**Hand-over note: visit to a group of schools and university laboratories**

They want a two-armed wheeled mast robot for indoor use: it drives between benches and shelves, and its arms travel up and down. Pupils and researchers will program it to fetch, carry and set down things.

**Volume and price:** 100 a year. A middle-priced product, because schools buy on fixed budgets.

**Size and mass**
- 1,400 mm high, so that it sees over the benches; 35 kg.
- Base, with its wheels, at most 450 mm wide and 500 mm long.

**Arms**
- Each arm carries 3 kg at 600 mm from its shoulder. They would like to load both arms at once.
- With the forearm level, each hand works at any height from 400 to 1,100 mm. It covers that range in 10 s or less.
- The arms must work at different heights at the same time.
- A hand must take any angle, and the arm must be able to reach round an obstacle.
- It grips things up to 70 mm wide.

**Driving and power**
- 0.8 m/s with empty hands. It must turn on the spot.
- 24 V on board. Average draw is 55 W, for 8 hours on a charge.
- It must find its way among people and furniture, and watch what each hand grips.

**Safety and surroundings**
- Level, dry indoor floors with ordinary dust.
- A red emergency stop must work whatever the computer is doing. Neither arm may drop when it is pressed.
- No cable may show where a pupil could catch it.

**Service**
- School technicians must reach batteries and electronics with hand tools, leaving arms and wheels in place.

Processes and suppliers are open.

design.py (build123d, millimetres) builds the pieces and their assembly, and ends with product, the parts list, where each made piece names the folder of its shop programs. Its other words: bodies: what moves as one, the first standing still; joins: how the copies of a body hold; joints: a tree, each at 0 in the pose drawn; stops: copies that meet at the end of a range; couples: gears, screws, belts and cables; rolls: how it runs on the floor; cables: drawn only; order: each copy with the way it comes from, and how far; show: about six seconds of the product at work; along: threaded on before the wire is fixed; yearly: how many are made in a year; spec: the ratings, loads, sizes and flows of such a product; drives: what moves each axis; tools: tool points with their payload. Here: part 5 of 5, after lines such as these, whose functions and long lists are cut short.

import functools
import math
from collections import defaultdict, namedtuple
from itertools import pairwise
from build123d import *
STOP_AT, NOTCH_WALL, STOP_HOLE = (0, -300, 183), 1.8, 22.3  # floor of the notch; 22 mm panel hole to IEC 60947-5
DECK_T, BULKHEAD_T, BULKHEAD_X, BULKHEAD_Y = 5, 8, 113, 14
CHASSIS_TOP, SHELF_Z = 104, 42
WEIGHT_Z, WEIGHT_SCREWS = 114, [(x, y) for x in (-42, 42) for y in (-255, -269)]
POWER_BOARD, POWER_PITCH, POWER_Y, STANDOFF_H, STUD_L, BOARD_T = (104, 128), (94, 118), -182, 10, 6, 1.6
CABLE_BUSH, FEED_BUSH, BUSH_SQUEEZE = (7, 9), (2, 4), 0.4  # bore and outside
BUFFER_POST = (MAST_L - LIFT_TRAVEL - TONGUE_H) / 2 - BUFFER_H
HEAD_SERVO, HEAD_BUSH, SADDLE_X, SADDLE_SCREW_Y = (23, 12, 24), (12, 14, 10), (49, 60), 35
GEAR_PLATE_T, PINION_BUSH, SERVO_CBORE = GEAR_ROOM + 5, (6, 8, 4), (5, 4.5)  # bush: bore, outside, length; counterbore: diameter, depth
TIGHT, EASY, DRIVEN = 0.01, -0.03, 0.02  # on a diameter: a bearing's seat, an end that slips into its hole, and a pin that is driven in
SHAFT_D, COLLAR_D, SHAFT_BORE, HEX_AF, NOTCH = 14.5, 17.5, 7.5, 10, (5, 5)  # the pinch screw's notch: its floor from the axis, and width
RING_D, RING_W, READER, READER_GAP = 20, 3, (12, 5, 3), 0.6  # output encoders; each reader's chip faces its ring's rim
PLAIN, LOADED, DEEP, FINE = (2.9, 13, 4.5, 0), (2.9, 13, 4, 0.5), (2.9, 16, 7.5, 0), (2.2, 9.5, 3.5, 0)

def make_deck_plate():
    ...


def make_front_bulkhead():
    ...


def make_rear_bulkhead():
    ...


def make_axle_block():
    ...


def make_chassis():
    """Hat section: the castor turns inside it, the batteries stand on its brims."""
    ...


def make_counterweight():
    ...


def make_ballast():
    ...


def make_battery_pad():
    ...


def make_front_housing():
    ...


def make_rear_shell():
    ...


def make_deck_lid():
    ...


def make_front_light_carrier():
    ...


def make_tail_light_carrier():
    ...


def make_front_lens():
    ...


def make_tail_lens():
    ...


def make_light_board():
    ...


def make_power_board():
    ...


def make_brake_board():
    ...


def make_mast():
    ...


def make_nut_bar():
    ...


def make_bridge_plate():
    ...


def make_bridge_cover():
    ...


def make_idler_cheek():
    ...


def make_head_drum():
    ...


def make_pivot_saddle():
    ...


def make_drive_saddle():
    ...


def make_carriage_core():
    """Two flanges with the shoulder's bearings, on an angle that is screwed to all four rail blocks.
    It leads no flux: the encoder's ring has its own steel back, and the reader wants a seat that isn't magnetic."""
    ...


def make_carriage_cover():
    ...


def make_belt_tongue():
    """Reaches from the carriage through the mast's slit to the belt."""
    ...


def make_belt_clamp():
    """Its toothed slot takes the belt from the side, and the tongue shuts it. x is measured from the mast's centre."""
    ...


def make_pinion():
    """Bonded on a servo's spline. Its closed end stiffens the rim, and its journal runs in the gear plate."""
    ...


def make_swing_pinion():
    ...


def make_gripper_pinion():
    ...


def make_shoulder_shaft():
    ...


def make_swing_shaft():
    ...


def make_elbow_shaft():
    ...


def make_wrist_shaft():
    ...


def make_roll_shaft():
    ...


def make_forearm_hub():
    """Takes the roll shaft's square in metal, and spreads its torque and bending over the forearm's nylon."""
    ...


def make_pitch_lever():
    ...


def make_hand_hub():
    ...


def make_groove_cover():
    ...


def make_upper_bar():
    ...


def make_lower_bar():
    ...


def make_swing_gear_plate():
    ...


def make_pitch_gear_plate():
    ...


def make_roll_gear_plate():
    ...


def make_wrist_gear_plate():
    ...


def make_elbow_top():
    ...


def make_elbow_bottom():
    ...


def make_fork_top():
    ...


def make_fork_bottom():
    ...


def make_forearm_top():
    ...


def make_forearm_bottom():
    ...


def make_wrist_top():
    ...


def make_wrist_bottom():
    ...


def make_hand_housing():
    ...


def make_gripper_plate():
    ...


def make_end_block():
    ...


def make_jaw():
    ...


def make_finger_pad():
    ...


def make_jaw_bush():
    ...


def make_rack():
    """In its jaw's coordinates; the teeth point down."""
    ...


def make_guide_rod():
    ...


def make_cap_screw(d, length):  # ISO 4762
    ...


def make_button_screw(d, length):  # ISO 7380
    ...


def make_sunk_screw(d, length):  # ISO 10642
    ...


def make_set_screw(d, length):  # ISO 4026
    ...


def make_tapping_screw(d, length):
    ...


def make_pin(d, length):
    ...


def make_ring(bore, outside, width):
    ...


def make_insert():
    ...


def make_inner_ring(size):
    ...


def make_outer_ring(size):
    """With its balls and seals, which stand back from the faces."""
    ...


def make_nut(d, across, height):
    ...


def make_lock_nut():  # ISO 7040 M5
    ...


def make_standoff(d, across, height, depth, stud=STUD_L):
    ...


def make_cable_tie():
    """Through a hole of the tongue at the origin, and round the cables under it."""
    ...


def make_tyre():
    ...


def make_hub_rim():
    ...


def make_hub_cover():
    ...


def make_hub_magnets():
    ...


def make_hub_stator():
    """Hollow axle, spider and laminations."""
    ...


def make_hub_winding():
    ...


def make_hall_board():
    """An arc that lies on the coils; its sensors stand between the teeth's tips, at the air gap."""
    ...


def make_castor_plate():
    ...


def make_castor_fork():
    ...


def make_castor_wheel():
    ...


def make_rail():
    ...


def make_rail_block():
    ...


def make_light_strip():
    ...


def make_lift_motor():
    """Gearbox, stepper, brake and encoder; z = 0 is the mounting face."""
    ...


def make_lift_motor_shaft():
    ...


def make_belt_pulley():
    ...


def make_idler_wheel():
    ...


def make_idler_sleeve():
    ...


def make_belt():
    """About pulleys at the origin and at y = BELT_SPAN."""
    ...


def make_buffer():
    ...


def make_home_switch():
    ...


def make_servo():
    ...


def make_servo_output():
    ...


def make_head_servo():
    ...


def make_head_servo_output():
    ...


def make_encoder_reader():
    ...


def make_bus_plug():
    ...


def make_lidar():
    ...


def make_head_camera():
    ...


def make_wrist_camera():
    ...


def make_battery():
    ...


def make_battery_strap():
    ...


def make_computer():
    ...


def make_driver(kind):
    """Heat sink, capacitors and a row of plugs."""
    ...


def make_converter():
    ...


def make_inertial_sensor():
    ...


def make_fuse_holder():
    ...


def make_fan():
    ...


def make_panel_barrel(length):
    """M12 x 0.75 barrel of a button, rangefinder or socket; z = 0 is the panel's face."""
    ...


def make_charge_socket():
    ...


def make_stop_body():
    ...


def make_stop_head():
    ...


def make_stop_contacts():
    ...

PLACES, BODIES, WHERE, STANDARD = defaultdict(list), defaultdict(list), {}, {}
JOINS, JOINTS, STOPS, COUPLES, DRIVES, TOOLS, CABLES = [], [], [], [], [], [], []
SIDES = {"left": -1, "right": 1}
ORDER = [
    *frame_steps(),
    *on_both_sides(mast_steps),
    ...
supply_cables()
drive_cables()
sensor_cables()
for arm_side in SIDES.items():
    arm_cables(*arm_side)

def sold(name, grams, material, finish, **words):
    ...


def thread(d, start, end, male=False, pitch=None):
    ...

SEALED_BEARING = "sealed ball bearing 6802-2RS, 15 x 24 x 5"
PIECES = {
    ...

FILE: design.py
    "Stop contacts": sold("contact block, 2 normally closed, 24 V 6 A", 28, "PA6", "dark grey plastic", threads=[thread(22, (0, 0, -NOTCH_WALL), (0, 0, -13.5), pitch=1)]),
    **{f"Bearing {size} {ring} ring": {"bought": f"BEARING {size}"} for size in ("6801", "6802") for ring in ("inner", "outer")},
    "Bearing 6802 2RS inner ring": sold(SEALED_BEARING, 2.5, "steel", "steel"),
    "Bearing 6802 2RS outer ring": sold(SEALED_BEARING, 4.9, "steel", "steel"),
    "Insert M3": {"bought": "INSERT M3x6"},
    "Lock nut M5": {"bought": "ISO7040 M5"},
    "Washer M3": {"bought": "ISO7089 M3"},
    "Washer M4": {"bought": "ISO7089 M4"},
    **STANDARD,
}


def arm(side, **moves):
    """A move of one arm; on the left, swings and rolls are mirrored."""
    turned_over = ("shoulder", "elbow", "roll", "wrist_roll")
    return {f"{side} {name.replace('_', ' ')}": value * (SIDES[side] if name in turned_over else 1) for name, value in moves.items()}


def both_arms(**moves):
    return arm("left", **moves) | arm("right", **moves)


SHOW = [
    {"move": {"roll": 250, "head": -25, **both_arms(lift=-200, shoulder=-35, elbow=25)}, "seconds": 1.5},
    {"move": arm("right", gripper=32) | arm("left", shoulder=-70), "seconds": 0.6},
    {"move": {"head": 15, **both_arms(pitch=-37, wrist_pitch=37), **arm("right", lift=520, shoulder=10, elbow=-30), **arm("left", lift=200, elbow=-35, gripper=40)}, "seconds": 2},
    {"move": both_arms(roll=45, wrist_roll=45), "seconds": 1},
    {"move": both_arms(gripper=0), "seconds": 0.5},
    {"move": {"roll": 0, "head": 0, **both_arms(lift=0, shoulder=0, elbow=0, pitch=0, roll=0, wrist_pitch=0, wrist_roll=0)}, "seconds": 2},
]


def copies(piece, name):
    return [place * piece for place in PLACES[name]]


if __name__ == "__main__":
    assembly = Compound(children=[
        *copies(make_deck_plate(), "Deck plate"),  # Deck plate
        *copies(make_carriage_core(), "Carriage core"),  # Carriage core
        *copies(make_upper_bar(), "Upper bar"),  # Upper bar
        *copies(make_lower_bar(), "Lower bar"),  # Lower bar
        *copies(make_bridge_plate(), "Bridge plate"),  # Bridge plate
        *copies(make_front_bulkhead(), "Front bulkhead"),  # Front bulkhead
        *copies(make_rear_bulkhead(), "Rear bulkhead"),  # Rear bulkhead
        *copies(make_axle_block(), "Axle block"),  # Axle block
        *copies(make_idler_cheek(), "Idler cheek"),  # Idler cheek
        *copies(make_swing_gear_plate(), "Swing gear plate"),  # Swing gear plate
        *copies(make_pitch_gear_plate(), "Pitch gear plate"),  # Pitch gear plate
        *copies(make_roll_gear_plate(), "Roll gear plate"),  # Roll gear plate
        *copies(make_wrist_gear_plate(), "Wrist gear plate"),  # Wrist gear plate
        *copies(make_gripper_plate(), "Gripper plate"),  # Gripper plate
        *copies(make_end_block(), "End block"),  # End block
        *copies(make_jaw(), "Jaw"),  # Jaw
        *copies(make_hand_hub(), "Hand hub"),  # Hand hub
        *copies(make_forearm_hub(), "Forearm hub"),  # Forearm hub
        *copies(make_chassis(), "Chassis"),  # Chassis
        *copies(make_mast(), "Mast"),  # Mast
        *copies(make_front_housing(), "Front housing"),  # Front housing
        *copies(make_rear_shell(), "Rear shell"),  # Rear shell
        *copies(make_deck_lid(), "Deck lid"),  # Deck lid
        *copies(make_front_light_carrier(), "Front light carrier"),  # Front light carrier
        *copies(make_tail_light_carrier(), "Tail light carrier"),  # Tail light carrier
        *copies(make_bridge_cover(), "Bridge cover"),  # Bridge cover
        *copies(make_head_drum(), "Head drum"),  # Head drum
        *copies(make_pivot_saddle(), "Pivot saddle"),  # Pivot saddle
        *copies(make_drive_saddle(), "Drive saddle"),  # Drive saddle
        *copies(make_carriage_cover(), "Carriage cover"),  # Carriage cover
        *copies(make_belt_clamp(), "Belt clamp"),  # Belt clamp
        *copies(make_elbow_top(), "Elbow top"),  # Elbow top
        *copies(make_elbow_bottom(), "Elbow bottom"),  # Elbow bottom
        *copies(make_fork_top(), "Fork top"),  # Fork top
        *copies(make_fork_bottom(), "Fork bottom"),  # Fork bottom
        *copies(make_forearm_top(), "Forearm top"),  # Forearm top
        *copies(make_forearm_bottom(), "Forearm bottom"),  # Forearm bottom
        *copies(make_wrist_top(), "Wrist top"),  # Wrist top
        *copies(make_wrist_bottom(), "Wrist bottom"),  # Wrist bottom
        *copies(make_hand_housing(), "Hand housing"),  # Hand housing
        *copies(make_front_lens(), "Front lens"),  # Front lens
        *copies(make_tail_lens(), "Tail lens"),  # Tail lens
        *copies(make_battery_pad(), "Battery pad"),  # Battery pad
        *copies(make_finger_pad(), "Finger pad"),  # Finger pad
        *copies(make_groove_cover(), "Groove cover"),  # Groove cover
        *copies(make_nut_bar(), "Nut bar"),  # Nut bar
        *copies(make_counterweight(), "Counterweight"),  # Counterweight
        *copies(make_ballast(), "Ballast"),  # Ballast
        *copies(make_belt_tongue(), "Belt tongue"),  # Belt tongue
        *copies(make_pitch_lever(), "Pitch lever"),  # Pitch lever
        *copies(make_pinion(), "Pinion"),  # Pinion
        *copies(make_swing_pinion(), "Swing pinion"),  # Swing pinion
        *copies(make_gripper_pinion(), "Gripper pinion"),  # Gripper pinion
        *copies(make_shoulder_shaft(), "Shoulder shaft"),  # Shoulder shaft
        *copies(make_swing_shaft(), "Swing shaft"),  # Swing shaft
        *copies(make_elbow_shaft(), "Elbow shaft"),  # Elbow shaft
        *copies(make_roll_shaft(), "Roll shaft"),  # Roll shaft
        *copies(make_wrist_shaft(), "Wrist shaft"),  # Wrist shaft
        *copies(make_guide_rod(), "Guide rod"),  # Guide rod
        *copies(make_rack(), "Rack"),  # Rack
        *copies(make_jaw_bush(), "Jaw bush"),  # Jaw bush
        *copies(make_power_board(), "Power board"),  # Power board
        *copies(make_brake_board(), "Brake board"),  # Brake board
        *copies(make_light_board(), "Light board"),  # Light board
        *copies(make_tyre(), "Tyre"),  # Tyre
        *copies(make_hub_rim(), "Hub rim"),  # Hub rim
        *copies(make_hub_cover(), "Hub cover"),  # Hub cover
        *copies(make_hub_magnets(), "Hub magnets"),  # Hub magnets
        *copies(make_hub_stator(), "Hub stator"),  # Hub stator
        *copies(make_hub_winding(), "Hub winding"),  # Hub winding
        *copies(make_hall_board(), "Hall board"),  # Hall board
        *copies(make_inner_ring("6003"), "Hub bearing inner ring"),  # Hub bearing inner ring
        *copies(make_outer_ring("6003"), "Hub bearing outer ring"),  # Hub bearing outer ring
        *copies(make_castor_plate(), "Castor plate"),  # Castor plate
        *copies(make_castor_fork(), "Castor fork"),  # Castor fork
        *copies(make_castor_wheel(), "Castor wheel"),  # Castor wheel
        *copies(make_rail(), "Rail"),  # Rail
        *copies(make_rail_block(), "Rail block"),  # Rail block
        *copies(make_light_strip(), "Front light strip"),  # Front light strip
        *copies(make_light_strip(), "Rear light strip"),  # Rear light strip
        *copies(make_lift_motor(), "Lift motor"),  # Lift motor
        *copies(make_lift_motor_shaft(), "Lift motor shaft"),  # Lift motor shaft
        *copies(make_belt_pulley(), "Belt pulley"),  # Belt pulley
        *copies(make_idler_wheel(), "Idler wheel"),  # Idler wheel
        *copies(make_idler_sleeve(), "Idler sleeve"),  # Idler sleeve
        *copies(make_belt(), "Lift belt"),  # Lift belt
        *copies(make_standoff(4, 7, BUFFER_POST, 11, DECK_T), "Buffer post"),  # Buffer post
        *copies(make_buffer(), "Buffer"),  # Buffer
        *copies(make_home_switch(), "Home switch"),  # Home switch
        *copies(make_nut(8, 13, 4), "Lock nut"),  # Lock nut
        *copies(make_ring(*CABLE_BUSH, DECK_T), "Cable bush"),  # Cable bush
        *copies(make_ring(*FEED_BUSH, DECK_T), "Feed bush"),  # Feed bush
        *copies(make_cable_tie(), "Cable tie"),  # Cable tie
        *copies(make_servo(), "Servo"),  # Servo
        *copies(make_servo_output(), "Servo output"),  # Servo output
        *copies(make_head_servo(), "Head servo"),  # Head servo
        *copies(make_head_servo_output(), "Head servo output"),  # Head servo output
        *copies(make_ring(*HEAD_BUSH), "Head bush"),  # Head bush
        *copies(make_ring(PINION_BUSH[0], PINION_BUSH[1] + DRIVEN, PINION_BUSH[2]), "Pinion bush"),  # Pinion bush
        *copies(make_ring(SHAFT_D + 0.04, RING_D, RING_W), "Encoder ring"),  # Encoder ring
        *copies(make_encoder_reader(), "Encoder reader"),  # Encoder reader
        *copies(make_bus_plug(), "Bus plug"),  # Bus plug
        *copies(make_lidar(), "Lidar"),  # Lidar
        *copies(make_head_camera(), "Head camera"),  # Head camera
        *copies(make_wrist_camera(), "Wrist camera"),  # Wrist camera
        *copies(make_battery(), "Battery"),  # Battery
        *copies(make_fuse_holder(), "Fuse holder"),  # Fuse holder
        *copies(make_battery_strap(), "Battery strap"),  # Battery strap
        *copies(make_computer(), "Computer"),  # Computer
        *copies(make_driver("Wheel driver"), "Wheel driver"),  # Wheel driver
        *copies(make_driver("Lift driver"), "Lift driver"),  # Lift driver
        *copies(make_driver("Arm controller"), "Arm controller"),  # Arm controller
        *copies(make_inertial_sensor(), "Inertial sensor"),  # Inertial sensor
        *copies(make_converter(), "Computer converter"),  # Computer converter
        *copies(make_converter(), "Sensor converter"),  # Sensor converter
        *copies(make_fan(), "Fan"),  # Fan
        *copies(make_ring(5.3, 10, WEIGHT_Z - CHASSIS_TOP), "Spacer"),  # Spacer
        *copies(make_standoff(3, 5.5, STANDOFF_H, 6), "Standoff"),  # Standoff
        *copies(make_panel_barrel(22), "Rangefinder"),  # Rangefinder
        *copies(make_panel_barrel(18), "Power button"),  # Power button
        *copies(make_charge_socket(), "Charge socket"),  # Charge socket
        *copies(make_nut(12, 14, 2.5), "Panel nut"),  # Panel nut
        *copies(make_stop_body(), "Stop button"),  # Stop button
        *copies(make_stop_head(), "Stop button head"),  # Stop button head
        *copies(make_stop_contacts(), "Stop contacts"),  # Stop contacts
        *copies(make_inner_ring("6801"), "Bearing 6801 inner ring"),  # Bearing 6801 inner ring
        *copies(make_outer_ring("6801"), "Bearing 6801 outer ring"),  # Bearing 6801 outer ring
        *copies(make_inner_ring("6802"), "Bearing 6802 inner ring"),  # Bearing 6802 inner ring
        *copies(make_outer_ring("6802"), "Bearing 6802 outer ring"),  # Bearing 6802 outer ring
        *copies(make_inner_ring("6802"), "Bearing 6802 2RS inner ring"),  # Bearing 6802 2RS inner ring
        *copies(make_outer_ring("6802"), "Bearing 6802 2RS outer ring"),  # Bearing 6802 2RS outer ring
        *copies(make_insert(), "Insert M3"),  # Insert M3
        *copies(make_lock_nut(), "Lock nut M5"),  # Lock nut M5
        *copies(make_ring(3.2, 7, LOADED[3]), "Washer M3"),  # Washer M3
        *copies(make_ring(4.3, 9, 0.8), "Washer M4"),  # Washer M4
        *copies(make_button_screw(3, 6), "Button screw M3x6 with nylon patch"),  # Button screw M3x6 with nylon patch
        *copies(make_button_screw(4, 8), "Button screw M4x8 with nylon patch"),  # Button screw M4x8 with nylon patch
        *copies(make_button_screw(4, 10), "Button screw M4x10 with nylon patch"),  # Button screw M4x10 with nylon patch
        *copies(make_cap_screw(2, 8), "Cap screw M2x8"),  # Cap screw M2x8
        *copies(make_cap_screw(2.5, 6), "Cap screw M2.5x6"),  # Cap screw M2.5x6
        *copies(make_cap_screw(2.5, 8), "Cap screw M2.5x8"),  # Cap screw M2.5x8
        *copies(make_cap_screw(2.5, 10), "Cap screw M2.5x10"),  # Cap screw M2.5x10
        *copies(make_cap_screw(2.5, 12), "Cap screw M2.5x12"),  # Cap screw M2.5x12
        *copies(make_cap_screw(2.5, 20), "Cap screw M2.5x20"),  # Cap screw M2.5x20
        *copies(make_cap_screw(3, 6), "Cap screw M3x6"),  # Cap screw M3x6
        *copies(make_cap_screw(3, 8), "Cap screw M3x8 with nylon patch"),  # Cap screw M3x8 with nylon patch
        *copies(make_cap_screw(3, 10), "Cap screw M3x10"),  # Cap screw M3x10
        *copies(make_cap_screw(3, 12), "Cap screw M3x12"),  # Cap screw M3x12
        *copies(make_cap_screw(3, 16), "Cap screw M3x16"),  # Cap screw M3x16
        *copies(make_cap_screw(3, 20), "Cap screw M3x20"),  # Cap screw M3x20
        *copies(make_cap_screw(3, 30), "Cap screw M3x30"),  # Cap screw M3x30
        *copies(make_cap_screw(4, 16), "Cap screw M4x16"),  # Cap screw M4x16
        *copies(make_cap_screw(5, 10), "Cap screw M5x10 with nylon patch"),  # Cap screw M5x10 with nylon patch
        *copies(make_cap_screw(5, 12), "Cap screw M5x12"),  # Cap screw M5x12
        *copies(make_cap_screw(5, 20), "Cap screw M5x20"),  # Cap screw M5x20
        *copies(make_cap_screw(5, 25), "Cap screw M5x25"),  # Cap screw M5x25
        *copies(make_cap_screw(5, 30), "Cap screw M5x30"),  # Cap screw M5x30
        *copies(make_cap_screw(5, 40), "Cap screw M5x40"),  # Cap screw M5x40
        *copies(make_cap_screw(5, 45), "Cap screw M5x45"),  # Cap screw M5x45
        *copies(make_sunk_screw(3, 6), "Countersunk screw M3x6 with nylon patch"),  # Countersunk screw M3x6 with nylon patch
        *copies(make_sunk_screw(3, 8), "Countersunk screw M3x8 with nylon patch"),  # Countersunk screw M3x8 with nylon patch
        *copies(make_sunk_screw(3, 10), "Countersunk screw M3x10 with nylon patch"),  # Countersunk screw M3x10 with nylon patch
        *copies(make_sunk_screw(3, 12), "Countersunk screw M3x12 with nylon patch"),  # Countersunk screw M3x12 with nylon patch
        *copies(make_sunk_screw(4, 12), "Countersunk screw M4x12"),  # Countersunk screw M4x12
        *copies(make_sunk_screw(5, 20), "Countersunk screw M5x20"),  # Countersunk screw M5x20
        *copies(make_pin(3, 8), "Dowel pin 3x8"),  # Dowel pin 3x8
        *copies(make_set_screw(4, 4), "Set screw M4x4 with nylon patch"),  # Set screw M4x4 with nylon patch
        *copies(make_set_screw(4, 10), "Set screw M4x10 with nylon patch"),  # Set screw M4x10 with nylon patch
        *copies(make_set_screw(5, 25), "Set screw M5x25 with nylon patch"),  # Set screw M5x25 with nylon patch
        *copies(make_set_screw(6, 12), "Set screw M6x12 with nylon patch"),  # Set screw M6x12 with nylon patch
        *copies(make_tapping_screw(2.2, 6.5), "Tapping screw 2.2x6.5"),  # Tapping screw 2.2x6.5
        *copies(make_tapping_screw(2.2, 9.5), "Tapping screw 2.2x9.5"),  # Tapping screw 2.2x9.5
        *copies(make_tapping_screw(2.9, 9.5), "Tapping screw 2.9x9.5"),  # Tapping screw 2.9x9.5
        *copies(make_tapping_screw(2.9, 13), "Tapping screw 2.9x13"),  # Tapping screw 2.9x13
        *copies(make_tapping_screw(2.9, 16), "Tapping screw 2.9x16"),  # Tapping screw 2.9x16
    ])

product = {
    "name": "Robo 9 indoor two-armed wheeled mast robot",
    "yearly": 100,
    "pieces": PIECES,
    "bodies": dict(BODIES),
    "joins": JOINS,
    "joints": JOINTS,  # within these ranges the arms can meet each other, the base and the floor; the controller keeps them clear
    "stops": STOPS,
    "couples": COUPLES,
    "drives": DRIVES,
    # Load chart. It stands on a triangle: both tyres, and the castor at its worst swivel. The base holds back 38 N m about the axle and 20 about
    # each slanted side, and arms and loads may take 1/1.3 of that: the centre of gravity stays 21 mm behind the axle and 11 inside the sides.
    # The controller works it out from the joints' angles and currents, and refuses a move that goes beyond. That allows
    #   empty arms anywhere;
    #   3 kg at full reach straight ahead, with the other arm stretched out to its side or behind;
    #   3 kg before the base, up to 440 mm from the axle, wherever the other arm is; or 3 kg in each hand up to 270 mm;
    #   3 kg beside or behind the base, up to 480 mm from its mast, with the other arm 400 mm forward or more.
    # It limits the speed so that a stop, which takes 1.5 s, uses half the margin at most: 1 m/s empty as drawn, 0.3 m/s at the chart's edge.
    "tools": TOOLS,
    "rolls": {"along": [0, 1, 0], "wheels": [["left wheel", "Tyre-1"], ["right wheel", "Tyre-2"], ["castor wheel", "Castor wheel-1"]]},
    # Rails. Battery, 24 V: two 12 V 22 Ah blocks in series through a 30 A fuse, 25 A main fuse on the power board, charged through the side socket.
    #   Logic, 24 V 3 A: behind a self-holding switch. Branches: computer (12 V 5 A converter), sensors (5 V 5 A converter), and fan and lights.
    #   Drives, 24 V 25 A: behind relay K1, which closes once a resistor has charged the rail. Branches: wheels 15 A (8 A at their peak torque
    #     and full speed), each lift 5 A.
    #   Arms, 24 V 20 A: behind K1 and K2. Branches: each arm 10 A. Pitch, wrist and gripper servos at their peak together draw 8.4 A, and lose
    #     1.4 V on the bus.
    # Stop button: one contact takes the enable from the wheel and lift drivers and both arm controllers, which brake to rest, and from the brake
    #   boards, which load the hub motors. The other drops K2 after 0.9 s and K1 after 1.7 s, whatever the computer does: every drive is dead and the
    #   lift brakes are shut. K2 then shorts the arms' rail through a resistor, so the forearms sink slowly against their own servos.
    #   The computer reads both rails back, and doesn't restart if a relay has stuck. There is no parking brake: it works on level floors.
    # Power button: a press switches on. A second press, or a battery under 22 V, makes the computer set down its load, lower the arms and let go of
    #   the switch; under 20 V that opens by itself, and K2 brakes the arms as at a stop.
    # Hub motors and Hall sensors: wheel driver, one lead through each hollow axle. Brake boards: on the motors' phases, their coils on the enable.
    # Lift motors, their brakes and encoders, and the home switches: lift drivers. Wheel and lift drivers share a CAN line, with a core for the enable.
    # Arm servos (24 V) and output encoders (5 V): arm controllers. Each bus has 2 x 0.75 mm2 ETFE for 24 V, a 5 V core and two data cores;
    #   a servo's spur has 2 x 0.5 mm2, and an encoder's takes only 5 V, ground and data. The gripper's four 0.14 mm2 cores lie side by side.
    # Cameras: computer, each on one coax that carries its GMSL2 link (good for 15 m and four in-line plugs) and its 12 V.
    # Lidars, rangefinder, inertial sensor and head servo: computer, with 5 V from the sensor converter.
    # Stop button, power button, fan, light boards and mast strips: power board.
    "cables": CABLES,
    "order": ORDER,
    "show": SHOW,
    "spec": {"size": [None, None, 1400], "grams": 35000, "volts": 24, "watts": 55, "run_hours": 8},
}
